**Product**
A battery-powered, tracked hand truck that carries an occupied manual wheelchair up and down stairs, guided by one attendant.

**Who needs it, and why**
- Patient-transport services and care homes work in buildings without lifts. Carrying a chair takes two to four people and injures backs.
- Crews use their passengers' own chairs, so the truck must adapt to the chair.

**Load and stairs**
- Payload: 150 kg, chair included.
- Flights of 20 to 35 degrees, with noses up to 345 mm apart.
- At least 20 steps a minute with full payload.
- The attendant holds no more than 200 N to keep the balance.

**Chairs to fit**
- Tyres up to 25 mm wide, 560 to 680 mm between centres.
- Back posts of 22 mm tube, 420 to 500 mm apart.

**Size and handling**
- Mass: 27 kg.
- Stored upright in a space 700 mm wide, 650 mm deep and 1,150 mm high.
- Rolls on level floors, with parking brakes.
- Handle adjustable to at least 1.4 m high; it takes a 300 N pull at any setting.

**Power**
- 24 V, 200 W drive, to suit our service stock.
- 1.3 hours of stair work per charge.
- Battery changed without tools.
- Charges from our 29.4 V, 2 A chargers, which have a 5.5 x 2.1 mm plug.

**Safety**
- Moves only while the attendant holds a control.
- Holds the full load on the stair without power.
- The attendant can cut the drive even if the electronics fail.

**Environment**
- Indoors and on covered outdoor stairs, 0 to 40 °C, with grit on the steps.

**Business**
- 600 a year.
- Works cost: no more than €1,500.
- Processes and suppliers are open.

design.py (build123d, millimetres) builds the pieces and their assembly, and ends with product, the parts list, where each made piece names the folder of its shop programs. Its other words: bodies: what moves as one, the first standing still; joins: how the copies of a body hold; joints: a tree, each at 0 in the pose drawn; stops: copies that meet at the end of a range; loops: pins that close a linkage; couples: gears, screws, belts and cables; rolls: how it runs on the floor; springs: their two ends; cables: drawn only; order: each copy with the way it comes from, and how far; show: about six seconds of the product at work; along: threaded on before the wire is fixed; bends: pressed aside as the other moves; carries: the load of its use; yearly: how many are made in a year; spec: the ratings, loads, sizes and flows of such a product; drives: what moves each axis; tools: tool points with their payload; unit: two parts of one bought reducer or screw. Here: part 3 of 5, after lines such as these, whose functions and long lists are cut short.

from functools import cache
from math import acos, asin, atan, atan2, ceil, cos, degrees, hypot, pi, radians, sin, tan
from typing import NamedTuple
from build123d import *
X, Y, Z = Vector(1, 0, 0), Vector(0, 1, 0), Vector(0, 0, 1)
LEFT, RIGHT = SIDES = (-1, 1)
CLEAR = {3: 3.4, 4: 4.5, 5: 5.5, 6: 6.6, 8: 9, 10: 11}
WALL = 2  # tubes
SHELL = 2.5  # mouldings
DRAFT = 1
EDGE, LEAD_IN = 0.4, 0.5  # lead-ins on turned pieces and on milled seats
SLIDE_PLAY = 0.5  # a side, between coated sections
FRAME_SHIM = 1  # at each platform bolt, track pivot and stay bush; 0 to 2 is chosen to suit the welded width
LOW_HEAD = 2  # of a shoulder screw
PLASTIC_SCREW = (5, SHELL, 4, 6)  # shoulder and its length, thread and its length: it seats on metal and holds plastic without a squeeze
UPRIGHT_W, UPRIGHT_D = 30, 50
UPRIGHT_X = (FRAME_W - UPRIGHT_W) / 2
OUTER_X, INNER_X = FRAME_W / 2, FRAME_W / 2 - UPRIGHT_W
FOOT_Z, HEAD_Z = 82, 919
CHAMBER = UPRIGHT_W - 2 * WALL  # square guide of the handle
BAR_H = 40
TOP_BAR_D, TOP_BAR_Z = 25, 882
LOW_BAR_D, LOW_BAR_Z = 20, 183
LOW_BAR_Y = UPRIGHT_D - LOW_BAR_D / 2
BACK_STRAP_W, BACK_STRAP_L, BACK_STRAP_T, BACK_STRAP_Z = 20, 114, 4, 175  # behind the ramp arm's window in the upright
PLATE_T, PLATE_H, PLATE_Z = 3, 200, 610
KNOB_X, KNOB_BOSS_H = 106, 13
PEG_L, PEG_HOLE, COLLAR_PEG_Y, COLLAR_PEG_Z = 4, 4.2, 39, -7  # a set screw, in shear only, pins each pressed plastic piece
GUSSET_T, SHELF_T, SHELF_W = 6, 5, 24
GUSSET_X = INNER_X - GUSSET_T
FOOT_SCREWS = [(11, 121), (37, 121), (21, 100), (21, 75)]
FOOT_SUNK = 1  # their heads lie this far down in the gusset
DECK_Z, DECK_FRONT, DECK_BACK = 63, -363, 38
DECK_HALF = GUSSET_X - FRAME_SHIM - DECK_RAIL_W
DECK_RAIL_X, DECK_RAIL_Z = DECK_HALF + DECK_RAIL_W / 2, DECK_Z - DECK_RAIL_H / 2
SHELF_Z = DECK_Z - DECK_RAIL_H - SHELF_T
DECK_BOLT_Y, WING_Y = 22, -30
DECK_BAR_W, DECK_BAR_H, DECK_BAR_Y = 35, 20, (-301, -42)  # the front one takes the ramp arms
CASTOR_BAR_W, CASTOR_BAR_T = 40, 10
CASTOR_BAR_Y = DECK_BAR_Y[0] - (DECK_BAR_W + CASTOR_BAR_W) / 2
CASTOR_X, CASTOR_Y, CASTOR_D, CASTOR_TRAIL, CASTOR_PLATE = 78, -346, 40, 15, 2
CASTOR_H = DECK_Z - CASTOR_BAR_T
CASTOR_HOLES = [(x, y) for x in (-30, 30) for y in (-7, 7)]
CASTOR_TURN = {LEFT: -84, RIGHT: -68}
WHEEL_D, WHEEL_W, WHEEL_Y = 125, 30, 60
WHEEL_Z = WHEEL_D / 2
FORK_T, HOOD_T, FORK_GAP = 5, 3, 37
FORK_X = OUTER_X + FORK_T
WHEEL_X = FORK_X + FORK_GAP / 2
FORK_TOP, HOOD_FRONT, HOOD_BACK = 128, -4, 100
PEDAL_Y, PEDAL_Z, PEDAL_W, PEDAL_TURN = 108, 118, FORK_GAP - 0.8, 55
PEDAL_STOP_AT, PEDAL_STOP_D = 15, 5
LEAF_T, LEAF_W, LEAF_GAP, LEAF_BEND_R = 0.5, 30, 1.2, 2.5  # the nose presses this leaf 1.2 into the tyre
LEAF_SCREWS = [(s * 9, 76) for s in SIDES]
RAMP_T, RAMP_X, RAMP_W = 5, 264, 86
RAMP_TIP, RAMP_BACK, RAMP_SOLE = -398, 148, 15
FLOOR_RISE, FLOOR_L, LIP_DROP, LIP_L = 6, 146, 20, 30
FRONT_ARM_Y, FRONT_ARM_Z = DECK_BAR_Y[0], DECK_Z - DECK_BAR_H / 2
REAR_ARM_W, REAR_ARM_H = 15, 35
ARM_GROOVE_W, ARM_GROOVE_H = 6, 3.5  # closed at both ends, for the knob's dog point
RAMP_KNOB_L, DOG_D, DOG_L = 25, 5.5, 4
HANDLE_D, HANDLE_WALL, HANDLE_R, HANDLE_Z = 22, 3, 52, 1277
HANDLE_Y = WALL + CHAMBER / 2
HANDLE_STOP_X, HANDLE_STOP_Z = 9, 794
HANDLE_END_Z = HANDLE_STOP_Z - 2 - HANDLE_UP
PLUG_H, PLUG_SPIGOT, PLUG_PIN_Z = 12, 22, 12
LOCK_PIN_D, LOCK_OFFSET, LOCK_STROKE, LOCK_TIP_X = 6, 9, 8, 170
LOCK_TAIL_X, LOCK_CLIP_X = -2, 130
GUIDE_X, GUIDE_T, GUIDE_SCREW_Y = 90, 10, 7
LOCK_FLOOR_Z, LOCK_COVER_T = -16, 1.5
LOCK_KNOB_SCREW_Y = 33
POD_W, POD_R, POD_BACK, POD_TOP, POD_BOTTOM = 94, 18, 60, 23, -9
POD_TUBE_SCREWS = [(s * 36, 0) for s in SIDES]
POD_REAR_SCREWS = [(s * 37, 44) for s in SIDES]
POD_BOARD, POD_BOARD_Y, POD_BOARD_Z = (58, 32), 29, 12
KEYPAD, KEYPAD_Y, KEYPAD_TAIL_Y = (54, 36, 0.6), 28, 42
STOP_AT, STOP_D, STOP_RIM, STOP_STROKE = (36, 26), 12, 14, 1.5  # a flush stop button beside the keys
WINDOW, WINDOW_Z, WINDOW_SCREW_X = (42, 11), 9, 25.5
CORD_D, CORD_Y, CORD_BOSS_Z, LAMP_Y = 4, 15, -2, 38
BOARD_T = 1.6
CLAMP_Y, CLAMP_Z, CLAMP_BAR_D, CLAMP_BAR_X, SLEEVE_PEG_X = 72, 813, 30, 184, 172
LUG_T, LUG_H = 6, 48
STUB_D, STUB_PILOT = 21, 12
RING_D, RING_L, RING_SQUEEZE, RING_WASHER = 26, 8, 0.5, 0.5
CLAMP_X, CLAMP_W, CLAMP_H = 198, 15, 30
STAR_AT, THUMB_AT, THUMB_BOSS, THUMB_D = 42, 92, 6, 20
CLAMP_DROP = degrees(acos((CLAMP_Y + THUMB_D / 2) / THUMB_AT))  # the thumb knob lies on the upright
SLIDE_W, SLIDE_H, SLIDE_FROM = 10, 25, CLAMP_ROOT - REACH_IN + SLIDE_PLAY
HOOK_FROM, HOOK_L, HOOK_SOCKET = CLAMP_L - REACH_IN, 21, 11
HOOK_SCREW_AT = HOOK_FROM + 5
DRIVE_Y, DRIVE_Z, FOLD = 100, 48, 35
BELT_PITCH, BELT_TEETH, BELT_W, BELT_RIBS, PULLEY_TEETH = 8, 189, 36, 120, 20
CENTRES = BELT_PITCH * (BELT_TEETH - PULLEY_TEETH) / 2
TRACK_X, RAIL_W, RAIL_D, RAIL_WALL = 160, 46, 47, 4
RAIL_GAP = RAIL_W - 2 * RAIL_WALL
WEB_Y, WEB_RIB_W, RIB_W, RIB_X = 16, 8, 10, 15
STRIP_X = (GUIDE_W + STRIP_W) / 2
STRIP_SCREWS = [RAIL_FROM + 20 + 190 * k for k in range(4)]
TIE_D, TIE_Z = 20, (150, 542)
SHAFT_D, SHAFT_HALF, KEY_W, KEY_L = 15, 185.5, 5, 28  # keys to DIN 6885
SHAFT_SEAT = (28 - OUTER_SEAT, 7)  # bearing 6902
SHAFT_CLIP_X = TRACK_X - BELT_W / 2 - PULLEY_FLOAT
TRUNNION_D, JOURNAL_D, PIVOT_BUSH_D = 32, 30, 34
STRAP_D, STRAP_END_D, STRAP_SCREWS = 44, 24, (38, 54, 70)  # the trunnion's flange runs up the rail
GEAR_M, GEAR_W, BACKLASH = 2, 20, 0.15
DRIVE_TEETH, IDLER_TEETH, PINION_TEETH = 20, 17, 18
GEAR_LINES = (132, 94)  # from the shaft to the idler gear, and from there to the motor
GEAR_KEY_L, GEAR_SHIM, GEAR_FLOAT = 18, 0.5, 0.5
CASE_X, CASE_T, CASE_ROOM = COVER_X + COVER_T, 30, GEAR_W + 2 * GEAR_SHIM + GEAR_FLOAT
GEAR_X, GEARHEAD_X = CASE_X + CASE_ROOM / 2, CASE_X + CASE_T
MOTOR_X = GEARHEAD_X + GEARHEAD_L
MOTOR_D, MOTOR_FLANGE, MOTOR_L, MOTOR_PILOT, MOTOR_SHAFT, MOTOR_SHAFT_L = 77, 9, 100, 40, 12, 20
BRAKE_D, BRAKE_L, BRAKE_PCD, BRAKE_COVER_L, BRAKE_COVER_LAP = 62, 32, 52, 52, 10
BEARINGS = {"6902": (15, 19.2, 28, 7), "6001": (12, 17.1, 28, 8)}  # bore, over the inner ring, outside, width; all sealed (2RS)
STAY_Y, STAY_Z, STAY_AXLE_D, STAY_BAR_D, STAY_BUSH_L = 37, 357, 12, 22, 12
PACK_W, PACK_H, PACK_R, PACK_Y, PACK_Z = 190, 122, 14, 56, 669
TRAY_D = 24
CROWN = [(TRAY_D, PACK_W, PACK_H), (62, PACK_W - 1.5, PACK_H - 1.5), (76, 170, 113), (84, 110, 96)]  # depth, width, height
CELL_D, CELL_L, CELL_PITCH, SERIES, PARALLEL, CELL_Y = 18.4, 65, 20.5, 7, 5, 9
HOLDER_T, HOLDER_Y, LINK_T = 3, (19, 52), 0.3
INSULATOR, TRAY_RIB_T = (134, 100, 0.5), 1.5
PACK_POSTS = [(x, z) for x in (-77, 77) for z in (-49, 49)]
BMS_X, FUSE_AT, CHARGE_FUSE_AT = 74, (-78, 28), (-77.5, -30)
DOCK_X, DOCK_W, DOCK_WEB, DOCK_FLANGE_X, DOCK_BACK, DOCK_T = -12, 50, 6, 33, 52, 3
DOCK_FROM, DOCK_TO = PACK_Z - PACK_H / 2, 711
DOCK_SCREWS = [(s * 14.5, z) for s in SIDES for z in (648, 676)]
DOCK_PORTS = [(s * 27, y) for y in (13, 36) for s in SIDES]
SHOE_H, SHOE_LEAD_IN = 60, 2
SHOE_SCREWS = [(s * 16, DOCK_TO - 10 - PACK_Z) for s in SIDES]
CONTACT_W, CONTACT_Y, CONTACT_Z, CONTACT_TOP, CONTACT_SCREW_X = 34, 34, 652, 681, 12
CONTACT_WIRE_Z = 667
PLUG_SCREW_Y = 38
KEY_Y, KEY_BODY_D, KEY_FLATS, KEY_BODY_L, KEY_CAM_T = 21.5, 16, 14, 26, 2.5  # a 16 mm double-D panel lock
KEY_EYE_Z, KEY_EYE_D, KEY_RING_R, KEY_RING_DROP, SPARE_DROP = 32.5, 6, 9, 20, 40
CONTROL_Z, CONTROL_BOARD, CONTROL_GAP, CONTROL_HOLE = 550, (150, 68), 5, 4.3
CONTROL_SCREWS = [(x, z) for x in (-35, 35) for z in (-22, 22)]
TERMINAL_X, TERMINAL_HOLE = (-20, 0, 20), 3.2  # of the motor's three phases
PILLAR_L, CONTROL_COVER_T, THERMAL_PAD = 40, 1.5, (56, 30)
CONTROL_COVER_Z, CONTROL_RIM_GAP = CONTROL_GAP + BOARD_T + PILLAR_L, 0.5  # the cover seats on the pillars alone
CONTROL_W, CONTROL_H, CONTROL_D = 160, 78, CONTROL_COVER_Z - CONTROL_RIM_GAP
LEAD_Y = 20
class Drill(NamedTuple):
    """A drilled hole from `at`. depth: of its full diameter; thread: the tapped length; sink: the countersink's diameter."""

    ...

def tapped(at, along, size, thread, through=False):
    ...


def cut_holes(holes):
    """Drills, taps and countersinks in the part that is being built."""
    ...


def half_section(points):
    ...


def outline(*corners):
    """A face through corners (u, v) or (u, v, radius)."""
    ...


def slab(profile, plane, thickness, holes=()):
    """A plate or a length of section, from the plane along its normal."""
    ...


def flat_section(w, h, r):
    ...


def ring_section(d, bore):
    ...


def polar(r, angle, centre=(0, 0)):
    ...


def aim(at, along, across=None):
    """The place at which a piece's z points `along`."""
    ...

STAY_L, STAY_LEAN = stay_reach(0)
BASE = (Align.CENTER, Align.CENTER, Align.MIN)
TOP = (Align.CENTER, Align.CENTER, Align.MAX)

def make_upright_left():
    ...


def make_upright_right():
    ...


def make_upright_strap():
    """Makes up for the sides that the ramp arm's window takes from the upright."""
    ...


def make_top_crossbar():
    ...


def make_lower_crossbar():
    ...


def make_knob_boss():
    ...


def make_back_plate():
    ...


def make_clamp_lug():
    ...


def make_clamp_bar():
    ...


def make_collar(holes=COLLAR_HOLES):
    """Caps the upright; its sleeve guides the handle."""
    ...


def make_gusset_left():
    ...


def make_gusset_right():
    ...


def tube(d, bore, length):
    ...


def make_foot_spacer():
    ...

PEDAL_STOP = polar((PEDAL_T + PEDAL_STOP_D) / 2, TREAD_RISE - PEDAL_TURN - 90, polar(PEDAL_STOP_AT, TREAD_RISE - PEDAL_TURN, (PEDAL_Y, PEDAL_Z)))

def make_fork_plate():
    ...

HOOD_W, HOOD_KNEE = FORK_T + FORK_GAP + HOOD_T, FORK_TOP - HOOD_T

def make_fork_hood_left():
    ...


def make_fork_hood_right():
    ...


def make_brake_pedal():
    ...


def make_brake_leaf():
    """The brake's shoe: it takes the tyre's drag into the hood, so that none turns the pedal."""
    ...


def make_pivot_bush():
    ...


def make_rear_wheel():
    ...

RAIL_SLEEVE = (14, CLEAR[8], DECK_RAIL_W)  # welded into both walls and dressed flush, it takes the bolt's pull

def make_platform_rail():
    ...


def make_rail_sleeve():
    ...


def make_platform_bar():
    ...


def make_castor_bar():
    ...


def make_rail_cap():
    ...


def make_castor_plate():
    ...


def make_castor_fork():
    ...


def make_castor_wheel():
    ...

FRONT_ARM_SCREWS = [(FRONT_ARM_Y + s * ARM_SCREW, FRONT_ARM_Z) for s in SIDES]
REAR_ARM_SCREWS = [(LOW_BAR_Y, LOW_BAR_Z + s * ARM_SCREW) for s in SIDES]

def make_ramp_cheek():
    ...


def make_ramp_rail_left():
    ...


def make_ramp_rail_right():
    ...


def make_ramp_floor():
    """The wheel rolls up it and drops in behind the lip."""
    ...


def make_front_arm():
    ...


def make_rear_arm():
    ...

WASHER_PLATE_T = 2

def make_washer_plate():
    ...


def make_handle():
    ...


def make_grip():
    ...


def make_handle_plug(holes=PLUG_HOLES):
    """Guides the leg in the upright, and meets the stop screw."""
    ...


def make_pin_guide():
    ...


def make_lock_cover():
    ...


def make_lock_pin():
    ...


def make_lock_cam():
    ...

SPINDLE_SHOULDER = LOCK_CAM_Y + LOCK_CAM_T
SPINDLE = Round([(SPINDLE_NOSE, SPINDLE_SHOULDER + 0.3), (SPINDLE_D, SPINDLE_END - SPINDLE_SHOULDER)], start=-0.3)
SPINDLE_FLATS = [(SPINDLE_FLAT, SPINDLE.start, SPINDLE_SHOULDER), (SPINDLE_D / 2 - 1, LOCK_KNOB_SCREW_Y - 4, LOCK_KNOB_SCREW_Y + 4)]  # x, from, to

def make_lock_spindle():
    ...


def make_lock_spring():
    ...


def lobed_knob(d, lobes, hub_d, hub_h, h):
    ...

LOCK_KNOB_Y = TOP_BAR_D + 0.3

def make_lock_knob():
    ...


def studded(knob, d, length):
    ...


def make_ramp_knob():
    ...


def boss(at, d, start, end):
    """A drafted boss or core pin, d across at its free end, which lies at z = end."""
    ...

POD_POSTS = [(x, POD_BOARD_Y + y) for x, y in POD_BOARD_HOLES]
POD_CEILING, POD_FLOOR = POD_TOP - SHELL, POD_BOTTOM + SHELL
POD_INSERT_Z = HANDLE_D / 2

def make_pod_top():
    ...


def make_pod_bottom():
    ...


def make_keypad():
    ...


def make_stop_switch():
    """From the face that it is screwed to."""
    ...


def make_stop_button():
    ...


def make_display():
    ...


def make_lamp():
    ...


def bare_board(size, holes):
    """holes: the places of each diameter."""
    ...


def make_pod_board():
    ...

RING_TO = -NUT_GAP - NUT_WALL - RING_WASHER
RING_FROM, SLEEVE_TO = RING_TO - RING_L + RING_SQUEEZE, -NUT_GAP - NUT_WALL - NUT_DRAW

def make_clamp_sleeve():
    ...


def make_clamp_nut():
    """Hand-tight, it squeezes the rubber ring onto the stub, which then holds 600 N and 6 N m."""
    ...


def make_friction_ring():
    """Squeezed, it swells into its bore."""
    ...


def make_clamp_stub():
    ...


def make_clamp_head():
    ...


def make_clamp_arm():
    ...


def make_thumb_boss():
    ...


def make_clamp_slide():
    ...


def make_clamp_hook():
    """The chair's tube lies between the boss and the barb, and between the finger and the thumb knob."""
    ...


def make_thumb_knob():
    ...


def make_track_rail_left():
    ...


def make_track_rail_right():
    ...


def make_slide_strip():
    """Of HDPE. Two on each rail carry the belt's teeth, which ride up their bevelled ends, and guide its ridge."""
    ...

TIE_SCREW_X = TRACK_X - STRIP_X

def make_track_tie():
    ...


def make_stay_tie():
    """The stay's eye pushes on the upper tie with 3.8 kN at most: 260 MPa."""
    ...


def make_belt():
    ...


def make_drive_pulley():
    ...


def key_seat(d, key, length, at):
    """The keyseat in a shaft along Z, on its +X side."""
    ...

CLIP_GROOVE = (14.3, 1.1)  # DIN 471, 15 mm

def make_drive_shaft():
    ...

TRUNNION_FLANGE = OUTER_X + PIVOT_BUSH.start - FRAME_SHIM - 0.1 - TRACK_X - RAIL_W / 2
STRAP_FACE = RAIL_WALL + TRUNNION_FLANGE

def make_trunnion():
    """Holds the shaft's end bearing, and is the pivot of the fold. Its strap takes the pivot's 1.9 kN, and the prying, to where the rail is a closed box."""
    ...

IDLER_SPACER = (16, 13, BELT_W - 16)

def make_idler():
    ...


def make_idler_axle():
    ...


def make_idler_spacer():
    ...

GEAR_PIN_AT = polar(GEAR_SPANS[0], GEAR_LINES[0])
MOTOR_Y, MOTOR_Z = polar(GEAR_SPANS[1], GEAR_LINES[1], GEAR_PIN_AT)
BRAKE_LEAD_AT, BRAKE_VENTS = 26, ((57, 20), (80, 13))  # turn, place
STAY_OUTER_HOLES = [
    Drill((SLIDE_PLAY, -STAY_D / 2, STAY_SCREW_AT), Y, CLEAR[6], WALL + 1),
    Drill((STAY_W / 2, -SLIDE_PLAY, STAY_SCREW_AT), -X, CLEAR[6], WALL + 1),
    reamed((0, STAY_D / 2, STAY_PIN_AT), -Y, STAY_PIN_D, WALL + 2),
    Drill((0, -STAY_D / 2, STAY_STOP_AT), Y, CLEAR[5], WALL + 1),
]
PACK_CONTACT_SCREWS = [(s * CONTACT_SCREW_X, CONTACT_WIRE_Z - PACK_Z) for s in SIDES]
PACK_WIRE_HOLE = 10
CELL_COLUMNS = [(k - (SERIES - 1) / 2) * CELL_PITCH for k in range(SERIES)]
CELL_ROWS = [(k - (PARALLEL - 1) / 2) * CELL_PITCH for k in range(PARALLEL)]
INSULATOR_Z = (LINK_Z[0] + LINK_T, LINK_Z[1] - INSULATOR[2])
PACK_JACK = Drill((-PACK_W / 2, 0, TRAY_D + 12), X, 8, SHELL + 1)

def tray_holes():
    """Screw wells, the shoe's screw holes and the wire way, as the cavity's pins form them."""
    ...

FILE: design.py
def make_battery_tray():
    """Ribs carry the cells 3.5 above the screw heads; the main leads run between them."""
    with BuildPart() as part:
        with BuildSketch(Plane.XY.offset(TRAY_D)):
            RectangleRounded(PACK_W, PACK_H, PACK_R)
        extrude(amount=-TRAY_D, taper=DRAFT)
        fillet(part.edges().group_by(Axis.Z)[0], 4)
        with BuildSketch(Plane.XY.offset(TRAY_D)):
            RectangleRounded(PACK_W - 2 * SHELL, PACK_H - 2 * SHELL, PACK_R - SHELL)
        extrude(amount=SHELL - TRAY_D, taper=DRAFT, mode=Mode.SUBTRACT)
        add([boss(at, 12.5, SHELL - 0.5, HOLDER_Y[0]) for at in PACK_POSTS])
        with BuildSketch(Plane.XY.offset(SHELL)), Locations(*[(0, y) for y in CELL_ROWS if y]):
            Rectangle(INSULATOR[0], TRAY_RIB_T)
        extrude(amount=INSULATOR_Z[1] - SHELL, taper=DRAFT)
        add(tray_holes(), mode=Mode.SUBTRACT)
    return part.part


def crown(inset):
    """The lid's outside, or, inset by the wall, its inside."""
    with BuildPart() as part:
        for k, (depth, w, h) in enumerate(CROWN):
            with BuildSketch(Plane.XY.offset(depth - inset * (0, 0.3, 0.8, 1)[k])):
                shrink = 2 * inset * (1, 1, 0.7, 0.3)[k]
                RectangleRounded(w - shrink, h - shrink, PACK_R - inset)
        loft(ruled=True)
    return part.part


LID_POST_Y = HOLDER_Y[1] + HOLDER_T


def make_battery_lid(holes=(PACK_JACK,)):
    with BuildPart() as part:
        add(crown(0))
        with BuildPart(mode=Mode.SUBTRACT):
            add(crown(SHELL))
            add([boss(at, 9.5, CROWN[-1][0], LID_POST_Y) for at in PACK_POSTS], mode=Mode.SUBTRACT)
        for at in PACK_POSTS:
            add(boss(at, 4.3, LID_POST_Y, CROWN[2][0] - 0.8), mode=Mode.SUBTRACT)
            with Locations((*at, LID_POST_Y)):
                Cylinder(2.5, 6, align=BASE, mode=Mode.SUBTRACT)
        cut_holes(holes)
    return part.part


def holder_outline():
    with BuildSketch() as sketch:
        RectangleRounded(2 * PACK_POSTS[-1][0] + 12, 2 * PACK_POSTS[-1][1] + 12, 6)
        with GridLocations(CELL_PITCH, CELL_PITCH, SERIES, PARALLEL):
            Circle(CELL_D / 2 + 0.2, mode=Mode.SUBTRACT)
        with Locations(*PACK_POSTS):
            Circle(CLEAR[4] / 2, mode=Mode.SUBTRACT)
        with GridLocations(2 * BMS_X + 16, 0, 2, 1):
            RectangleRounded(16, 24, 2, mode=Mode.SUBTRACT)  # wire ways
    return sketch.sketch


def make_cell_holder():
    return slab(holder_outline(), Plane.XY, HOLDER_T)


def link_outline(columns):
    """Nickel-plated strip across that many columns of cells."""
    with BuildSketch() as sketch:
        RectangleRounded((columns - 1) * CELL_PITCH + 10, (PARALLEL - 1) * CELL_PITCH + 10, 2)
        if columns > 1:
            with GridLocations(0, CELL_PITCH, 1, PARALLEL - 1):
                RectangleRounded(CELL_PITCH - 10, CELL_PITCH - 10, 2, mode=Mode.SUBTRACT)
    return sketch.sketch


def make_cell_link():
    return slab(link_outline(2), Plane.XY, LINK_T)


def make_end_link():
    return slab(link_outline(1), Plane.XY, LINK_T)

def insulator_outline():
    return flat_section(*INSULATOR[:2], 6)


def make_cell_insulator():
    return slab(insulator_outline(), Plane.XY, INSULATOR[2])


def make_cell_pad():
    """The lid squeezes it by a quarter, and holds the cells on the ribs."""
    with BuildPart() as part:
        Box(100, 80, 9, align=BASE)
    return part.part


def make_pack_fuse():
    with BuildPart() as part:
        extrude(flat_section(10, 24, 2), 20)
    return part.part


def make_charge_fuse():
    with BuildPart() as part:
        extrude(flat_section(8, 20, 2), 20)
    return part.part


def make_cell():
    with BuildPart() as part:
        Cylinder(CELL_D / 2, CELL_L - 1.2, align=BASE)
        chamfer(part.edges().filter_by(GeomType.CIRCLE), 0.4)
        Cylinder(3.3, CELL_L, align=BASE)
    return part.part


def make_protection_board():
    with BuildPart() as part:
        Box(2, 70, HOLDER_Y[1] - HOLDER_Y[0] - HOLDER_T, align=(Align.MIN, Align.CENTER, Align.MIN))
        with Locations((2, 0, 4)):
            Box(5, 44, 22, align=(Align.MIN, Align.CENTER, Align.MIN))
    return part.part


def make_charge_socket():
    with BuildPart() as part:
        Cylinder(5, 2, align=BASE)
        Cylinder(4, 8, align=TOP)
        Cylinder(3.25, 13, align=TOP)
        Cylinder(2.8, 16, mode=Mode.SUBTRACT)
    return part.part


SHOE_Y, SHOE_LIP_Y = DOCK_BACK + SLIDE_PLAY, DOCK_BACK - DOCK_T - SLIDE_PLAY
SHOE_X, SHOE_LIP_X = DOCK_FLANGE_X + SLIDE_PLAY, DOCK_W / 2 + 2.5


def shoe_section():
    x, lip, y = SHOE_X, SHOE_LIP_X, SHOE_LIP_Y
    half = [(x + DOCK_T, PACK_Y, 1), (x + DOCK_T, y - DOCK_T, 1), (lip, y - DOCK_T, 1), (lip, y, 1), (x, y), (x, SHOE_Y)]
    return outline(*half, *[(-c[0], *c[1:]) for c in half[::-1]])


def shoe_mouths():
    """The flange's slot and the gap between the lips, whose edges are chamfered at the lower end."""
    return [outline((-x, y, 0.8), (x, y, 0.8), (x, top, 0.8), (-x, top, 0.8)) for x, y, top in ((SHOE_X, SHOE_LIP_Y, SHOE_Y), (SHOE_LIP_X, SHOE_LIP_Y - 3 * DOCK_T, SHOE_Y))]


SHOE_HOLES = [
    *(tapped((x, PACK_Y, z), -Y, 4, PACK_Y - SHOE_Y, through=True) for x, z in SHOE_SCREWS),
    *(Drill((x, PACK_Y, z), -Y, CLEAR[4], PACK_Y - SHOE_Y) for x, z in PACK_CONTACT_SCREWS),
    Drill((0, PACK_Y, CONTACT_WIRE_Z - PACK_Z), -Y, PACK_WIRE_HOLE, PACK_Y - SHOE_Y),
]
SHOE_FROM = DOCK_TO - SHOE_H - PACK_Z


def make_battery_shoe():
    end = Plane.XY.offset(SHOE_FROM)
    with BuildPart() as part:
        add(slab(shoe_section(), end, SHOE_H, SHOE_HOLES))
        for mouth in shoe_mouths():
            extrude(end * offset(mouth, SHOE_LEAD_IN, mode=Mode.PRIVATE), SHOE_LEAD_IN, taper=45, mode=Mode.SUBTRACT)
    return part.part


def dock_section():
    x = DOCK_W / 2
    half = [(x, PLATE_T), (x, DOCK_BACK - DOCK_T), (DOCK_FLANGE_X, DOCK_BACK - DOCK_T, 1), (DOCK_FLANGE_X, DOCK_BACK, 1), (x - DOCK_T, DOCK_BACK, 1), (x - DOCK_T, PLATE_T + DOCK_WEB, 1)]
    with BuildSketch() as sketch:
        add(outline(*half, *[(-c[0], *c[1:]) for c in half[::-1]]))
        with Locations(*DOCK_PORTS):
            Circle(4.5)
    return sketch.sketch


DOCK_H = DOCK_TO - DOCK_FROM
DOCK_HOLES = [
    *(tapped((x, PLATE_T, z - DOCK_FROM), Y, 4, DOCK_WEB, through=True) for x, z in DOCK_SCREWS),
    *(tapped((x, y, 0), Z, 4, 9) for x, y in DOCK_PORTS),
    *(tapped((x, y, DOCK_H), -Z, 4, 9) for x, y in DOCK_PORTS[:2]),
]


def make_battery_rail():
    return slab(dock_section(), Plane.XY, DOCK_H, DOCK_HOLES)


def dock_foot_outline():
    """The battery stands on its tongue."""
    with BuildSketch() as sketch:
        add(outline((-DOCK_FLANGE_X, PLATE_T), (DOCK_FLANGE_X, PLATE_T), (DOCK_FLANGE_X, PACK_Y + 24, 8), (-DOCK_FLANGE_X, PACK_Y + 24, 8)))
        with Locations(*DOCK_PORTS, *[(s * CONTACT_SCREW_X, PLUG_SCREW_Y) for s in SIDES]):
            Circle(CLEAR[4] / 2, mode=Mode.SUBTRACT)
        with Locations((0, LEAD_Y)):
            SlotOverall(36, 12, mode=Mode.SUBTRACT)
        with Locations((0, BLADE_Y)):
            RectangleRounded(10, 20, 2, mode=Mode.SUBTRACT)  # passes the battery lead's plug
    return sketch.sketch


def make_dock_foot():
    return slab(dock_foot_outline(), Plane.XY, DOCK_T)


def double_d(d, flats):
    with BuildSketch() as sketch:
        Circle(d / 2)
        Rectangle(flats, 2 * d, mode=Mode.INTERSECT)
    return sketch.sketch


def dock_cap_outline():
    """The flats of its hole keep the key switch from turning."""
    with BuildSketch() as sketch:
        add(outline((-DOCK_FLANGE_X, PLATE_T), (DOCK_FLANGE_X, PLATE_T), (DOCK_FLANGE_X, CONTACT_Y - 1, 6), (-DOCK_FLANGE_X, CONTACT_Y - 1, 6)))
        with Locations(*DOCK_PORTS[:2]):
            Circle(CLEAR[4] / 2, mode=Mode.SUBTRACT)
        with Locations((0, KEY_Y)):
            add(double_d(KEY_BODY_D + 0.3, KEY_FLATS + 0.3), mode=Mode.SUBTRACT)
    return sketch.sketch


def make_dock_cap():
    return slab(dock_cap_outline(), Plane.XY, DOCK_T)


BLADE_Y, BLADE_X, BLADE = 43, 7, (1.5, 10, 12)


def make_battery_socket():
    """On the pack: its live contacts lie deep in two narrow slots."""
    with BuildPart() as part:
        with Locations((0, CONTACT_Y, CONTACT_Z)):
            Box(CONTACT_W, SHOE_Y - CONTACT_Y, CONTACT_TOP - CONTACT_Z, align=(Align.CENTER, Align.MIN, Align.MIN))
        with Locations(*[(s * BLADE_X, BLADE_Y, CONTACT_Z) for s in SIDES]):
            Box(BLADE[0], BLADE[1] + 1, BLADE[2] + 1, align=BASE, mode=Mode.SUBTRACT)
        with Locations(*[aim((s * CONTACT_SCREW_X, SHOE_Y, CONTACT_WIRE_Z), Y) for s in SIDES]):
            Cylinder(2, 9, align=TOP, mode=Mode.SUBTRACT)
    return part.part


def make_battery_plug():
    """In the dock: its blades are dead while the pack is off."""
    top = CONTACT_Z - 0.5
    with BuildPart() as part:
        with Locations((0, LEAD_Y, DOCK_FROM)):
            Box(CONTACT_W, DOCK_BACK - 1 - LEAD_Y, top - DOCK_FROM, align=(Align.CENTER, Align.MIN, Align.MIN))
        with Locations(*[(s * BLADE_X, BLADE_Y, top) for s in SIDES]):
            Box(*BLADE, align=BASE)
        with Locations(*[(s * CONTACT_SCREW_X, PLUG_SCREW_Y, DOCK_FROM) for s in SIDES]):
            Cylinder(2, 9, align=BASE, mode=Mode.SUBTRACT)
    return part.part


def make_key_switch():
    """From the cap's top face."""
    with BuildPart() as part:
        Cone(10, 9, 4, align=BASE)
        extrude(double_d(KEY_BODY_D, KEY_FLATS), -DOCK_T - KEY_BODY_L)
        Cylinder(6.03, 4 * KEY_BODY_L, mode=Mode.SUBTRACT)
    return part.part


KEY_CAM_Z = -DOCK_T - KEY_BODY_L - 0.1 - KEY_CAM_T


def key_bow(eye):
    """A key's plastic head, whose eye lies that high."""
    with BuildPart() as part:
        extrude(Plane.XZ * outline((-14, eye - 25.5, 10.5), (14, eye - 25.5, 10.5), (5.5, eye + 6.5, 6.5), (-5.5, eye + 6.5, 6.5)), 3.5, both=True)
        fillet(part.edges().filter_by(Plane.XZ), 2)
        with Locations((0, 0, eye)):
            Cylinder(KEY_EYE_D / 2, 8, rotation=(90, 0, 0), mode=Mode.SUBTRACT)
    return part.part


def make_spare_key():
    with BuildPart() as part:
        add(key_bow(0))
        with Locations((0, 0, -23)):
            Box(8, 2, 14, align=TOP)
    return part.part


def make_key_ring():
    with BuildPart() as part:
        Torus(KEY_RING_R, 0.6)
    return part.part


def make_key():
    """The barrel, with its key."""
    with BuildPart() as part:
        with Locations((0, 0, KEY_CAM_Z + KEY_CAM_T)):
            Cylinder(6, 4.1 - KEY_CAM_Z - KEY_CAM_T, align=BASE)
            Box(7, 7, KEY_CAM_T - 0.2, align=TOP)
        with Locations((0, 0, KEY_CAM_Z)):
            Cylinder(2, 9, align=BASE, mode=Mode.SUBTRACT)
        with Locations((0, 0, 4.1)):
            Cylinder(7, 0.8, align=BASE)
            Box(8, 2, 6, align=BASE)
        add(key_bow(KEY_EYE_Z))
    return part.part


def make_key_cam():
    """Lies over the battery's socket until the key is turned to release."""
    with BuildPart() as part:
        with BuildSketch():
            with Locations((0, 6.5)):
                SlotOverall(27, 14, rotation=90)
            Rectangle(7.05, 7.05, mode=Mode.SUBTRACT)
        extrude(amount=KEY_CAM_T)
    return part.part


# ---------------------------------------------------------------- controller; drawn with Z to the rear and Y down

def make_controller_board():
    return bare_board(CONTROL_BOARD, {CONTROL_HOLE: CONTROL_SCREWS, TERMINAL_HOLE: [(x, 0) for x in TERMINAL_X]})


CONTROL_POST_Z = CONTROL_GAP + BOARD_T
CONTROL_LEAN = tan(radians(DRAFT))


def lead_way(x, y, way, d):
    """Where a cable of diameter d passes the box's wall, just under the cover: z points in, y to the cover."""
    z = CONTROL_COVER_Z - d / 2 - 1.5
    return aim(Vector(x, y, z) - way * z * CONTROL_LEAN, way + Z * CONTROL_LEAN, Z.cross(way)), d


CONTROL_LEADS = {
    "battery": lead_way(DOCK_X, -CONTROL_H / 2, Y, 8),
    "key": lead_way(-CONTROL_W / 2, -26, X, 4),
    "pod": lead_way(-CONTROL_W / 2, -12, X, 4),
    "motor": lead_way(CONTROL_W / 2, -8, -X, 8),
    "brake": lead_way(CONTROL_W / 2, 20, -X, 4),
}


def notch_outline(w, top):
    return outline((-w - (w + top) * CONTROL_LEAN, top), (-w, -w, w - 0.2), (w, -w, w - 0.2), (w + (w + top) * CONTROL_LEAN, top))


def lead_notches():
    """Open to the rim, so that each lead is laid in with its plug on."""
    return [place * slab(notch_outline(d / 2 + 1.5, d / 2 + 2), Plane.XY.offset(-1), SHELL + 2) for place, d in CONTROL_LEADS.values()]


def control_floor_ways():
    """The screw holes and the thermal pad's window, as the cavity forms them."""
    window = slab(flat_section(THERMAL_PAD[0] + 3, THERMAL_PAD[1] + 3, 2), Plane.XY, SHELL)
    return [window, *(boss(at, CLEAR[4], 0, CONTROL_GAP) for at in CONTROL_SCREWS)]


def make_controller_box():
    with BuildPart() as part:
        extrude(flat_section(CONTROL_W, CONTROL_H, 5), CONTROL_D, taper=-DRAFT)
        with BuildSketch(Plane.XY.offset(SHELL)):
            RectangleRounded(CONTROL_W - 2 * SHELL, CONTROL_H - 2 * SHELL, 5 - SHELL)
        extrude(amount=CONTROL_D - SHELL, taper=-DRAFT, mode=Mode.SUBTRACT)
        add([boss(at, 8.5, SHELL - 0.5, CONTROL_GAP) for at in CONTROL_SCREWS])
        add(control_floor_ways() + lead_notches(), mode=Mode.SUBTRACT)
    return part.part


def controller_cover_outline():
    spread = 2 * CONTROL_D * CONTROL_LEAN
    with BuildSketch() as sketch:
        RectangleRounded(CONTROL_W + spread, CONTROL_H + spread, 5 + spread / 2)
        with Locations(*CONTROL_SCREWS):
            Circle(CLEAR[4] / 2, mode=Mode.SUBTRACT)
    return sketch.sketch


def make_controller_cover():
    return slab(controller_cover_outline(), Plane.XY, CONTROL_COVER_T)


PILLAR_THREADS = [((0, 0, 0), Z, 10), ((0, 0, PILLAR_L), -Z, 10)]


def make_board_pillar():
    with BuildPart() as part:
        with BuildSketch():
            RegularPolygon(3.5, 6, major_radius=False)
        extrude(amount=PILLAR_L)
        for at, way, depth in PILLAR_THREADS:
            with Locations(aim(at, way)):
                Cylinder(2, depth, align=BASE, mode=Mode.SUBTRACT)
    return part.part


def make_thermal_pad():
    """The board squeezes it by a sixth."""
    with BuildPart() as part:
        Box(*THERMAL_PAD, CONTROL_GAP + 1, align=BASE)
    return part.part


def notch_grommet(d):
    """For a cable of diameter d, it slides into a notch; from the wall's outer face inward."""
    w = d / 2 + 1.5
    with BuildPart() as part:
        extrude(notch_outline(w, w), SHELL)
        for z in (-1.5, SHELL):
            extrude(Plane.XY.offset(z) * notch_outline(w + 1.5, w), 1.5)
        Cylinder(d / 2, 4 * SHELL, mode=Mode.SUBTRACT)
    return part.part


def grommet(d):
    """For a cable of diameter d, from the wall's outer face inward."""
    r = d / 2
    with BuildPart() as part:
        revolve(half_section([(r, -1.5), (r + 3, -1.5), (r + 3, 0), (r + 1.5, 0), (r + 1.5, SHELL + 0.2), (r + 2.3, SHELL + 0.2), (r + 1.3, SHELL + 2), (r, SHELL + 2)]), Axis.Z)
    return part.part


def make_cable_tie():
    """Drawn tight on the pod's cord, inside the wall, it takes the pull."""
    with BuildPart() as part:
        with BuildSketch():
            Circle(CORD_D / 2 + 1)
            with Locations((CORD_D / 2 + 2, 0)):
                Rectangle(4, 4)
            Circle(CORD_D / 2, mode=Mode.SUBTRACT)
        extrude(amount=2.5)
    return part.part


def make_cable_clip():
    with BuildPart() as part:
        with BuildSketch():
            with Locations((-13, 7.5)):
                Circle(7.5)
            Rectangle(18, 2, align=(Align.MAX, Align.MIN))
            Rectangle(6, 2, align=(Align.MIN, Align.MIN))
            with Locations((-13, 7.5)):
                Circle(6.5, mode=Mode.SUBTRACT)
        extrude(amount=6, both=True)
        Cylinder(CLEAR[4] / 2, 6, rotation=(90, 0, 0), mode=Mode.SUBTRACT)
    return part.part


# ---------------------------------------------------------------- standard parts

@cache
def screw(standard, d, length):
    heads = {"ISO7380": (1.9 * d if d < 6 else 1.75 * d, 0.55 * d), "ISO4762": (1.5 * d + 1, d), "ISO7045": (2 * d if d == 4 else 1.9 * d, 0.76 * d), "ISO10642": (2.24 * d, 0), "ISO4026": (d, 0)}
    across, high = heads[standard]
    r, head = d / 2, across / 2
    shank = [(0, -length), (0.8 * r, -length), (r, -length + 0.1 * d)]
    top = {
        "ISO10642": [(r, r - head), (head, 0)],
        "ISO4026": [(r, 0)],
        "ISO4762": [(r, 0), (head, 0), (head, 0.9 * high), (head - 0.1 * high, high)],
    }.get(standard, [(r, 0), (head, 0), (head, 0.15 * high), (0.85 * head, 0.55 * high), (0.45 * head, high)])
    with BuildPart() as part:
        revolve(half_section([*shank, *top, (0, high)]), Axis.Z)
        with BuildSketch(Plane.XY.offset(high)):
            if standard == "ISO7045":
                Rectangle(0.8 * d, 0.2 * d)
                Rectangle(0.2 * d, 0.8 * d)
            else:
                RegularPolygon({"ISO4762": 0.41, "ISO4026": 0.25}.get(standard, 0.31) * d, 6, major_radius=False)
        extrude(amount=-0.38 * d, mode=Mode.SUBTRACT)
    return part.part


def shoulder_screw(d, shoulder, size, length):
    head = d - 0.5
    with BuildPart() as part:
        Cylinder(head, LOW_HEAD, align=BASE)
        chamfer(part.edges().sort_by(Axis.Z)[-1], EDGE)
        Cylinder(d / 2, shoulder, align=TOP)
        Cylinder(size / 2, shoulder + length, align=TOP)
        chamfer(part.edges().sort_by(Axis.Z)[0], 0.1 * size)
        with BuildSketch(Plane.XY.offset(LOW_HEAD)):
            RegularPolygon(0.31 * size, 6, major_radius=False)
        extrude(amount=-0.38 * size, mode=Mode.SUBTRACT)
    return part.part


HEXAGON = {3: (5.5, 2.4, 4), 8: (13, 6.8, 9.2), 10: (16, 8, 20)}  # across flats, nut's height, with its insert or dome


def hex_bolt(d, length):
    with BuildPart() as part:
        with BuildSketch():
            RegularPolygon(HEXAGON[d][0] / 2, 6, major_radius=False)
        extrude(amount=0.65 * d)
        Cylinder(d / 2, length, align=TOP)
    return part.part


def lock_nut(d):
    flats, high, overall = HEXAGON[d]
    with BuildPart() as part:
        with BuildSketch():
            RegularPolygon(flats / 2, 6, major_radius=False)
        extrude(amount=high)
        Cylinder(0.46 * flats, overall, align=BASE)
        Cylinder(d / 2, overall, align=BASE, mode=Mode.SUBTRACT)
    return part.part


def dome_nut(d):
    flats, high, overall = HEXAGON[d]
    r = 0.475 * flats
    with BuildPart() as part:
        with BuildSketch():
            RegularPolygon(flats / 2, 6, major_radius=False)
        extrude(amount=high)
        revolve(Plane.XZ * outline((0, 0), (r, 0), (r, overall, r - 0.3), (0, overall)), Axis.Z)
        Cylinder(d / 2, 1.2 * d, align=BASE, mode=Mode.SUBTRACT)
    return part.part


def thin_nut(d, flats, high):
    with BuildPart() as part:
        with BuildSketch():
            RegularPolygon(flats / 2, 6, major_radius=False)
            Circle(d / 2, mode=Mode.SUBTRACT)
        extrude(amount=high)
    return part.part


def dowel(d, length):
    with BuildPart() as part:
        Cylinder(d / 2, length, align=BASE)
        chamfer(part.edges().filter_by(GeomType.CIRCLE), 0.3)
    return part.part


def insert(d, length):
    return slab(ring_section(d + 1, d), Plane.XY.offset(-length), length)


def inner_ring(size):
    bore, over, _, width = BEARINGS[size]
    return tube(over, bore, width)


def outer_ring(size):
    _, over, outside, width = BEARINGS[size]
    with BuildPart() as part:
        extrude(ring_section(outside, over + 0.1), width)
        for z in (0, width - 0.3):
            extrude(Plane.XY.offset(z) * ring_section(outside - 3.5, over), 0.3, mode=Mode.SUBTRACT)
    return part.part


def circlip(outside, bore, thickness, gap):
    with BuildPart() as part:
        extrude(ring_section(outside, bore), thickness)
        Box(outside, gap, 3 * thickness, align=(Align.MIN, Align.CENTER, Align.CENTER), mode=Mode.SUBTRACT)
    return part.part


def parallel_key(d, key, length):
    with BuildPart() as part:
        extrude(key_seat(d, key, length, 0), key - 0.1)
    return part.part


def make_wing_screw():
    wings = outline((-4, 0), (4, 0), (17, 5, 2), (15, 12, 3), (3, 6), (-3, 6), (-15, 12, 3), (-17, 5, 2))
    with BuildPart() as part:
        extrude(Plane.XZ * wings, 1.2, both=True)
        Cone(6, 4.5, 7, align=BASE)
        Cylinder(3, 16, align=TOP)
    return part.part


# ---------------------------------------------------------------- assembly

def meshed(turn, teeth, line, other):
    """The turn of a gear with `other` teeth that meshes, along that line, with one that stands at `turn`."""
    return line + 90 + (180 + (line - 90 - turn) * teeth) / other


TRACK = Location((0, DRIVE_Y, DRIVE_Z))
STAY = Location((0, STAY_Y, STAY_Z), (-STAY_LEAN, 0, 0))
LUG_SCREWS = [STAY * aim(hole.at, -hole.along) for hole in STAY_OUTER_HOLES[:2]]
POD = Location((0, HANDLE_Y, HANDLE_Z))
PACK = aim((0, PACK_Y, PACK_Z), Y, X)
CONTROL = aim((0, PLATE_T, CONTROL_Z), Y, X)
MOTOR = TRACK * aim((MOTOR_X, MOTOR_Y, MOTOR_Z), X, Z)
SHAFT = TRACK * aim((0, 0, 0), X, Z)
GEARHEAD = TRACK * aim((GEARHEAD_X, MOTOR_Y, MOTOR_Z), X, Z)
IDLER_TURN = meshed(0, DRIVE_TEETH, GEAR_LINES[0], IDLER_TEETH)
PINION_TURN = meshed(IDLER_TURN, IDLER_TEETH, GEAR_LINES[1], PINION_TEETH)
IDLER_GEAR_AXIS = TRACK * aim((0, *GEAR_PIN_AT), X, Z) * Rot(0, 0, IDLER_TURN)
PINION_AXIS = TRACK * aim((0, MOTOR_Y, MOTOR_Z), X, Z) * Rot(0, 0, PINION_TURN)
GEAR_SHIM_X = (GEAR_X - GEAR_W / 2 - GEAR_SHIM, GEAR_X + GEAR_W / 2)
ARM = {s: Location((s * (CLAMP_X + CLAMP_W / 2), CLAMP_Y, CLAMP_Z), (CLAMP_DROP, 0, 0)) * Rot(0, 90 - 90 * s, 0) for s in SIDES}
CASTOR = {s: Location((s * CASTOR_X, CASTOR_Y, CASTOR_H), (0, 0, CASTOR_TURN[s])) for s in SIDES}
CASTOR_AXLE = aim((0, -CASTOR_TRAIL, CASTOR_D / 2 - CASTOR_H), X)
LOCK = {s: aim((0, HANDLE_Y, TOP_BAR_Z + s * LOCK_OFFSET), X * s, -Z * s) for s in SIDES}
IDLERS = {s: TRACK * aim((s * TRACK_X, 0, CENTRES), X, Z) for s in SIDES}
TRUNNIONS = {s: TRACK * aim((s * (TRACK_X + RAIL_GAP / 2), 0, 0), X * s, Z) for s in SIDES}
STRIPS = [TRACK * Pos(s * TRACK_X + t * STRIP_X, WEB_Y, 0) for s in SIDES for t in SIDES]
TENSIONERS = [TRACK * aim((s * TRACK_X + t * RAIL_W / 2, 0, CENTRES), X * t, Y * t) for s in SIDES for t in SIDES]
DISPLAY = POD * aim((0, POD_BACK - SHELL - WINDOW_Z * tan(radians(DRAFT)), WINDOW_Z), (0, *polar(1, DRAFT)), X)
POD_CARD = POD * aim((0, POD_BOARD_Y, POD_BOARD_Z + BOARD_T), -Z, X)
JACK = PACK * aim((-PACK_W / 2 + 0.24, 0, PACK_JACK.at[2]), (-1, 0, 0.02))
KEY = Location((DOCK_X, KEY_Y, DOCK_TO + DOCK_T))
KEY_RING = KEY * Pos(0, 0, KEY_EYE_Z) * Rot(0, -KEY_RING_DROP, 0) * Pos(-KEY_RING_R - 1.6, 0, 0)
SPARE_KEY = KEY_RING * Pos(-KEY_RING_R, 0, 0) * Rot(0, 90 + KEY_RING_DROP - SPARE_DROP, 0) * Pos(0, 0, -1.6)
STOP = POD * Pos(*STOP_AT, POD_TOP - KEYPAD[2])
LEADS = {name: CONTROL * place for name, (place, _) in CONTROL_LEADS.items()}
RAMP_FACE = RAMP_X + RAMP_T
LOCK_COVER_Z = TOP_BAR_Z + LOCK_FLOOR_Z - LOCK_COVER_T
SHAFT_BEARINGS = [
    *(SHAFT * Pos(0, 0, x) for x in (-TRACK_X - RAIL_GAP / 2 - SHAFT_SEAT[1], TRACK_X + RAIL_GAP / 2, CASE_X - SHAFT_SEAT[1], CASE_X + CASE_ROOM)),
    PINION_AXIS * Pos(0, 0, CASE_X - SHAFT_SEAT[1]),
]
IDLER_BEARINGS = [IDLERS[s] * Pos(0, 0, z) for s in SIDES for z in (-BELT_W / 2, BELT_W / 2 - 8)]
BRAKE_LEAD = MOTOR * aim((MOTOR_D / 2 - BRAKE_LEAD_AT * tan(radians(DRAFT)), 0, MOTOR_L - BRAKE_COVER_LAP + BRAKE_LEAD_AT), -X)
CELLS = [PACK * Pos(x, y, CELL_Y + CELL_L * (k % 2)) * Rot(180 * (k % 2), 0, 0) for k, x in enumerate(CELL_COLUMNS, 1) for y in CELL_ROWS]


def copies(piece, places):
    return [place * piece for place in places]


def pair(piece, place):
    """A left and a right copy."""
    return [place(s) * piece for s in SIDES]


if __name__ == "__main__":
    assembly = Compound(children=[
        Location((-UPRIGHT_X, 0, FOOT_Z)) * make_upright_left(),  # Upright left-1
        Location((UPRIGHT_X, 0, FOOT_Z)) * make_upright_right(),  # Upright right-1
        *pair(make_upright_strap(), lambda s: Pos(s * UPRIGHT_X, UPRIGHT_D + BACK_STRAP_T, BACK_STRAP_Z)),  # Upright strap
        Location((0, 0, TOP_BAR_Z)) * make_top_crossbar(),  # Top crossbar-1
        Location((0, LOW_BAR_Y, LOW_BAR_Z)) * make_lower_crossbar(),  # Lower crossbar-1
        Location((0, PLATE_T, PLATE_Z)) * make_back_plate(),  # Back plate-1
        Location((0, CLAMP_Y, CLAMP_Z)) * make_clamp_bar(),  # Clamp bar-1
        *pair(make_clamp_lug(), lambda s: Pos(s * (INNER_X - LUG_T / 2), CLAMP_Y, CLAMP_Z)),  # Clamp lug
        *pair(make_knob_boss(), lambda s: Pos(s * KNOB_X, LOW_BAR_Y, LOW_BAR_Z + BAR_H / 2)),  # Knob boss
        *pair(make_pin_guide(), lambda s: Pos(s * (GUIDE_X + GUIDE_T / 2) - GUIDE_T / 2, 0, TOP_BAR_Z)),  # Pin guide
        *pair(make_collar(), lambda s: Pos(s * UPRIGHT_X, 0, HEAD_Z)),  # Collar
        *pair(screw("ISO4026", 4, PEG_L), lambda s: aim((s * UPRIGHT_X - CHAMBER / 2 - PEG_L, COLLAR_PEG_Y, HEAD_Z + COLLAR_PEG_Z), -X)),  # Collar peg
        Location((-GUSSET_X - GUSSET_T / 2, 0, 0)) * make_gusset_left(),  # Gusset left-1
        Location((GUSSET_X + GUSSET_T / 2, 0, 0)) * make_gusset_right(),  # Gusset right-1
        *copies(make_foot_spacer(), [aim((s * INNER_X, y, z), X * s) for s in SIDES for y, z in FOOT_SCREWS]),  # Foot spacer
        *copies(screw("ISO10642", 6, 40), [aim((s * (GUSSET_X + FOOT_SUNK), y, z), -X * s) for s in SIDES for y, z in FOOT_SCREWS]),  # Foot screw
        *pair(make_fork_plate(), lambda s: Pos(s * (OUTER_X + FORK_T / 2), 0, 0)),  # Fork plate
        Location((-OUTER_X, 0, 0)) * make_fork_hood_left(),  # Fork hood left-1
        Location((OUTER_X, 0, 0)) * make_fork_hood_right(),  # Fork hood right-1
        *pair(make_pivot_bush(), lambda s: aim((s * OUTER_X, DRIVE_Y, DRIVE_Z), X * s)),  # Pivot bush
        *pair(make_rear_wheel(), lambda s: aim((s * WHEEL_X, WHEEL_Y, WHEEL_Z), X)),  # Rear wheel
        *pair(tube(14, 10.2, FORK_GAP), lambda s: aim((s * FORK_X, WHEEL_Y, WHEEL_Z), X * s)),  # Wheel sleeve
        *pair(hex_bolt(10, 55), lambda s: aim((s * OUTER_X, WHEEL_Y, WHEEL_Z), -X * s, Z)),  # Wheel bolt
        *pair(dome_nut(10), lambda s: aim((s * (OUTER_X + HOOD_W), WHEEL_Y, WHEEL_Z), X * s)),  # Wheel nut
        *pair(make_brake_pedal(), lambda s: Pos(s * (FORK_X + PEDAL_W / 2), PEDAL_Y, PEDAL_Z)),  # Brake pedal
        *pair(tube(12, 6.4, 0.5), lambda s: aim((s * (FORK_X + PEDAL_W + 0.15), PEDAL_Y, PEDAL_Z), X * s)),  # Pedal washer
        *pair(screw("ISO7380", 6, 45), lambda s: aim((s * (OUTER_X + HOOD_W), PEDAL_Y, PEDAL_Z), X * s)),  # Pedal screw
        *pair(dowel(PEDAL_STOP_D, 10), lambda s: aim((s * OUTER_X, *PEDAL_STOP), X * s)),  # Pedal stop
        *pair(make_brake_leaf(), lambda s: Pos(s * WHEEL_X, 0, 0)),  # Brake leaf
        *copies(screw("ISO7380", 3, 4), [aim((s * WHEEL_X + x, y, FORK_TOP - LEAF_T), -Z) for s in SIDES for x, y in LEAF_SCREWS]),  # Leaf screw

        *pair(make_platform_rail(), lambda s: Pos(s * DECK_RAIL_X, 0, DECK_RAIL_Z)),  # Platform rail
        *copies(make_platform_bar(), [Pos(0, y, FRONT_ARM_Z) for y in DECK_BAR_Y]),  # Platform bar
        Location((0, CASTOR_BAR_Y, DECK_Z - CASTOR_BAR_T / 2)) * make_castor_bar(),  # Castor bar-1
        *copies(make_rail_cap(), [aim((s * DECK_RAIL_X, y, DECK_RAIL_Z), out, X) for s in SIDES for y, out in ((DECK_FRONT, -Y), (DECK_BACK, Y))]),  # Rail cap
        *pair(tube(9, 6, 12), lambda s: Pos(s * DECK_RAIL_X, WING_Y, SHELF_Z + SHELF_T)),  # Rivet nut
        *pair(make_wing_screw(), lambda s: aim((s * DECK_RAIL_X, WING_Y, SHELF_Z), -Z, (1, 1, 0))),  # Wing screw
        *pair(make_rail_sleeve(), lambda s: aim((s * DECK_RAIL_X - RAIL_SLEEVE[2] / 2, DECK_BOLT_Y, DECK_RAIL_Z), X)),  # Rail sleeve
        *pair(tube(14, 8.05, FRAME_SHIM), lambda s: aim((s * GUSSET_X, DECK_BOLT_Y, DECK_RAIL_Z), -X * s)),  # Platform shim
        *pair(hex_bolt(8, 35), lambda s: aim((s * INNER_X, DECK_BOLT_Y, DECK_RAIL_Z), X * s)),  # Platform bolt
        *pair(lock_nut(8), lambda s: aim((s * DECK_HALF, DECK_BOLT_Y, DECK_RAIL_Z), -X * s, Z)),  # Platform nut
        *pair(make_castor_plate(), lambda s: Pos(s * CASTOR_X, CASTOR_Y, CASTOR_H)),  # Castor plate
        *pair(make_castor_fork(), lambda s: CASTOR[s]),  # Castor fork
        *pair(make_castor_wheel(), lambda s: CASTOR[s] * CASTOR_AXLE),  # Castor wheel

        *copies(screw("ISO7380", 4, 6), [aim((s * CASTOR_X + x, CASTOR_Y + y, CASTOR_H - CASTOR_PLATE), -Z) for s in SIDES for x, y in CASTOR_HOLES]),  # Castor screw

        *pair(make_ramp_cheek(), lambda s: Pos(s * (RAMP_X + RAMP_T / 2), 0, 0)),  # Ramp cheek
        Location((-RAMP_X - RAMP_W, 0, 0)) * make_ramp_rail_left(),  # Ramp rail left-1
        Location((RAMP_X + RAMP_W, 0, 0)) * make_ramp_rail_right(),  # Ramp rail right-1
        *pair(make_ramp_floor(), lambda s: Location((s * (RAMP_X + RAMP_W / 2), RAMP_TIP + 1, RAMP_SOLE + 0.5), (FLOOR_RISE, 0, 0))),  # Ramp floor
        *pair(make_front_arm(), lambda s: Location((s * RAMP_X, FRONT_ARM_Y, FRONT_ARM_Z), (0, 0, 90 - 90 * s))),  # Front arm
        *pair(make_rear_arm(), lambda s: Location((s * RAMP_X, LOW_BAR_Y, LOW_BAR_Z), (0, 0, 90 - 90 * s))),  # Rear arm
        *copies(make_washer_plate(), [aim((s * RAMP_FACE, y, z), X * s, way) for s in SIDES for y, z, way in ((FRONT_ARM_Y, FRONT_ARM_Z, Y), (LOW_BAR_Y, LOW_BAR_Z, Z))]),  # Washer plate
        *copies(screw("ISO7380", 6, 16), [aim((s * (RAMP_FACE + WASHER_PLATE_T), y, z), X * s) for s in SIDES for y, z in FRONT_ARM_SCREWS + REAR_ARM_SCREWS]),  # Ramp screw
        *pair(make_ramp_knob(), lambda s: Pos(s * KNOB_X, LOW_BAR_Y, LOW_BAR_Z + REAR_ARM_H / 2 - ARM_GROOVE_H + RAMP_KNOB_L)),  # Ramp knob

        POD * make_handle(),  # Handle-1
        *pair(make_grip(), lambda s: POD * Rot(0, 0, 90 - 90 * s)),  # Grip
        *pair(make_handle_plug(), lambda s: Pos(s * UPRIGHT_X, HANDLE_Y, HANDLE_END_Z)),  # Handle plug
        *pair(dowel(4, 20), lambda s: aim((s * UPRIGHT_X, HANDLE_Y - 10, HANDLE_END_Z + PLUG_PIN_Z), Y)),  # Plug pin
        *pair(screw("ISO7380", 4, 25), lambda s: aim((s * (UPRIGHT_X + HANDLE_STOP_X), UPRIGHT_D, HANDLE_STOP_Z), Y)),  # Handle stop
        *pair(make_lock_pin(), lambda s: LOCK[s]),  # Lock pin
        *pair(dowel(3, 10), lambda s: LOCK[s] * aim((0, LOCK_PIN_D / 2 + 0.5, LOCK_STROKE / 2), -Y)),  # Lock follower
        *pair(make_lock_spring(), lambda s: LOCK[s] * Pos(0, 0, GUIDE_X + GUIDE_T)),  # Lock spring
        *pair(circlip(11, 5, 0.7, 4.1), lambda s: aim((s * LOCK_CLIP_X, HANDLE_Y, TOP_BAR_Z + s * LOCK_OFFSET), X * s, Z)),  # Lock clip
        Location((0, SPINDLE_SHOULDER, TOP_BAR_Z)) * make_lock_cam(),  # Lock cam-1
        aim((0, WALL + 0.2, TOP_BAR_Z), Y) * tube(12, 8.2, 6),  # Cam spacer-1
        aim((0, 0, TOP_BAR_Z), Y, X) * make_lock_spindle(),  # Lock spindle-1
        aim((0, SPINDLE.start, TOP_BAR_Z), -Y) * tube(12, 4.3, 1),  # Spindle washer-1
        aim((0, SPINDLE.start - 1, TOP_BAR_Z), -Y) * screw("ISO7380", 4, 8),  # Spindle screw-1
        aim((0, LOCK_KNOB_Y, TOP_BAR_Z), Y, X) * make_lock_knob(),  # Lock knob-1
        aim((SPINDLE_FLATS[1][0] + 6, LOCK_KNOB_SCREW_Y, TOP_BAR_Z), X) * screw("ISO4026", 4, 6),  # Knob set screw-1
        Location((0, 0, LOCK_COVER_Z)) * make_lock_cover(),  # Lock cover-1
        *pair(screw("ISO7380", 4, 8), lambda s: aim((s * (GUIDE_X + GUIDE_T / 2), GUIDE_SCREW_Y, LOCK_COVER_Z), -Z)),  # Lock cover screw

        POD * make_pod_top(),  # Pod top-1
        POD * make_pod_bottom(),  # Pod bottom-1
        *copies(insert(3, 4), [POD * aim((*at, POD_INSERT_Z), -Z) for at in POD_TUBE_SCREWS + POD_REAR_SCREWS]),  # Pod insert
        *copies(screw("ISO7045", 3, 35), [POD * aim((*at, -POD_R), -Z) for at in POD_TUBE_SCREWS]),  # Pod tube screw
        *copies(screw("ISO7045", 3, 25), [POD * aim((*at, POD_BOTTOM), -Z) for at in POD_REAR_SCREWS]),  # Pod rear screw
        POD_CARD * make_pod_board(),  # Pod board-1
        *copies(screw("ISO7045", 2.2, 6.5), [POD * aim((*at, POD_BOARD_Z), -Z) for at in POD_POSTS]),  # Pod board screw
        POD * Pos(0, KEYPAD_Y, POD_TOP - KEYPAD[2]) * make_keypad(),  # Keypad-1
        STOP * make_stop_switch(),  # Stop switch-1
        STOP * make_stop_button(),  # Stop button-1
        POD * aim((*STOP_AT, POD_CEILING), -Z, Y) * thin_nut(STOP_D, 14, 2.5),  # Stop switch nut-1
        DISPLAY * make_display(),  # Display-1
        *pair(screw("ISO7045", 2.2, 6.5), lambda s: DISPLAY * Pos(s * WINDOW_SCREW_X, 0, SHELL)),  # Display screw
        POD * aim((0, LAMP_Y, POD_FLOOR + 3), -Z) * make_lamp(),  # Lamp-1

        *pair(make_clamp_sleeve(), lambda s: aim((s * CLAMP_X, CLAMP_Y, CLAMP_Z), X * s, Y)),  # Clamp sleeve
        *pair(screw("ISO4026", 4, PEG_L), lambda s: aim((s * SLEEVE_PEG_X, CLAMP_Y + STUB_D / 2 + 0.3 + PEG_L, CLAMP_Z), Y)),  # Sleeve peg
        *pair(make_clamp_stub(), lambda s: aim((s * CLAMP_X, CLAMP_Y, CLAMP_Z), X * s)),  # Clamp stub
        *pair(make_friction_ring(), lambda s: aim((s * (CLAMP_X + RING_FROM - RING_SQUEEZE / 2), CLAMP_Y, CLAMP_Z), X * s)),  # Friction ring
        *pair(tube(30, 22, RING_WASHER), lambda s: aim((s * (CLAMP_X + RING_TO), CLAMP_Y, CLAMP_Z), X * s)),  # Ring washer
        *pair(make_clamp_nut(), lambda s: aim((s * CLAMP_X, CLAMP_Y, CLAMP_Z), X * s)),  # Clamp nut
        *pair(make_clamp_head(), lambda s: ARM[s]),  # Clamp head
        *pair(screw("ISO7045", 5, 20), lambda s: ARM[s] * aim((CLAMP_W / 2, 0, 0), X)),  # Clamp screw
        *pair(make_clamp_arm(), lambda s: ARM[s]),  # Clamp arm
        *pair(make_thumb_boss(), lambda s: ARM[s] * aim((-CLAMP_W / 2, -THUMB_AT, 0), -X)),  # Thumb boss
        *pair(studded(make_thumb_knob(), 8, 10), lambda s: ARM[s] * aim((-SLIDE_W / 2 - 10, -THUMB_AT, 0), -X)),  # Thumb knob
        *pair(make_clamp_slide(), lambda s: ARM[s]),  # Clamp slide
        *pair(make_clamp_hook(), lambda s: ARM[s] * Pos(0, -HOOK_FROM, 0)),  # Clamp hook
        *pair(screw("ISO7380", 4, 10), lambda s: ARM[s] * aim((-CLAMP_W / 2, -HOOK_SCREW_AT, 0), -X)),  # Hook screw
        *pair(studded(lobed_knob(35, 5, 16, 10, 22), 6, 10), lambda s: ARM[s] * aim((CLAMP_W / 2, -STAR_AT, 0), X)),  # Star knob

        TRACK * Pos(-TRACK_X, 0, 0) * make_track_rail_left(),  # Track rail left-1
        TRACK * Pos(TRACK_X, 0, 0) * make_track_rail_right(),  # Track rail right-1
        TRACK * Pos(0, 0, TIE_Z[0]) * make_track_tie(),  # Track tie-1
        TRACK * Pos(0, 0, TIE_Z[1]) * make_stay_tie(),  # Stay tie-1
        *copies(tube(10, 5.3, 1), [TRACK * aim((s * TIE_SCREW_X, -WEB_Y, z), -Y) for s in SIDES for z in TIE_Z]),  # Tie washer
        *copies(screw("ISO7380", 5, 35), [TRACK * aim((s * TIE_SCREW_X, -WEB_Y - 1, z), -Y) for s in SIDES for z in TIE_Z]),  # Tie screw
        *copies(make_slide_strip(), STRIPS),  # Slide strip
        *copies(shoulder_screw(*PLASTIC_SCREW), [place * aim((0, PLASTIC_SCREW[1], z), Y) for place in STRIPS for z in STRIP_SCREWS]),  # Strip screw
        *pair(make_belt(), lambda s: TRACK * Pos(s * TRACK_X, 0, 0)),  # Belt
        SHAFT * make_drive_shaft(),  # Drive shaft-1
        *pair(make_drive_pulley(), lambda s: SHAFT * Pos(0, 0, s * TRACK_X)),  # Drive pulley
        *pair(parallel_key(SHAFT_D, KEY_W, KEY_L), lambda s: SHAFT * Pos(0, 0, s * TRACK_X)),  # Pulley key
        *pair(circlip(19, CLIP_GROOVE[0], 1, 2), lambda s: TRACK * aim((s * SHAFT_CLIP_X, 0, 0), -X * s, -Z)),  # Shaft clip
        *pair(tube(21, 15.05, 1), lambda s: TRACK * aim((s * (TRACK_X + BELT_W / 2), 0, 0), X * s)),  # Pulley shim
        *pair(make_trunnion(), lambda s: TRUNNIONS[s]),  # Trunnion
        *copies(screw("ISO10642", 5, 12), [TRUNNIONS[s] * Pos(z, 0, STRAP_FACE - 0.1) for s in SIDES for z in STRAP_SCREWS]),  # Trunnion screw
        *pair(tube(42, JOURNAL_D + 0.05, FRAME_SHIM), lambda s: TRACK * aim((s * (TRACK_X + RAIL_W / 2 + TRUNNION_FLANGE), 0, 0), X * s)),  # Pivot shim
        *copies(inner_ring("6902"), SHAFT_BEARINGS),  # Shaft bearing inner
        *copies(outer_ring("6902"), SHAFT_BEARINGS),  # Shaft bearing outer
        *pair(make_idler(), lambda s: IDLERS[s]),  # Idler
        *pair(make_idler_axle(), lambda s: IDLERS[s]),  # Idler axle
        *pair(make_idler_spacer(), lambda s: IDLERS[s] * Pos(0, 0, -IDLER_SPACER[2] / 2)),  # Idler spacer
        *copies(inner_ring("6001"), IDLER_BEARINGS),  # Idler bearing inner
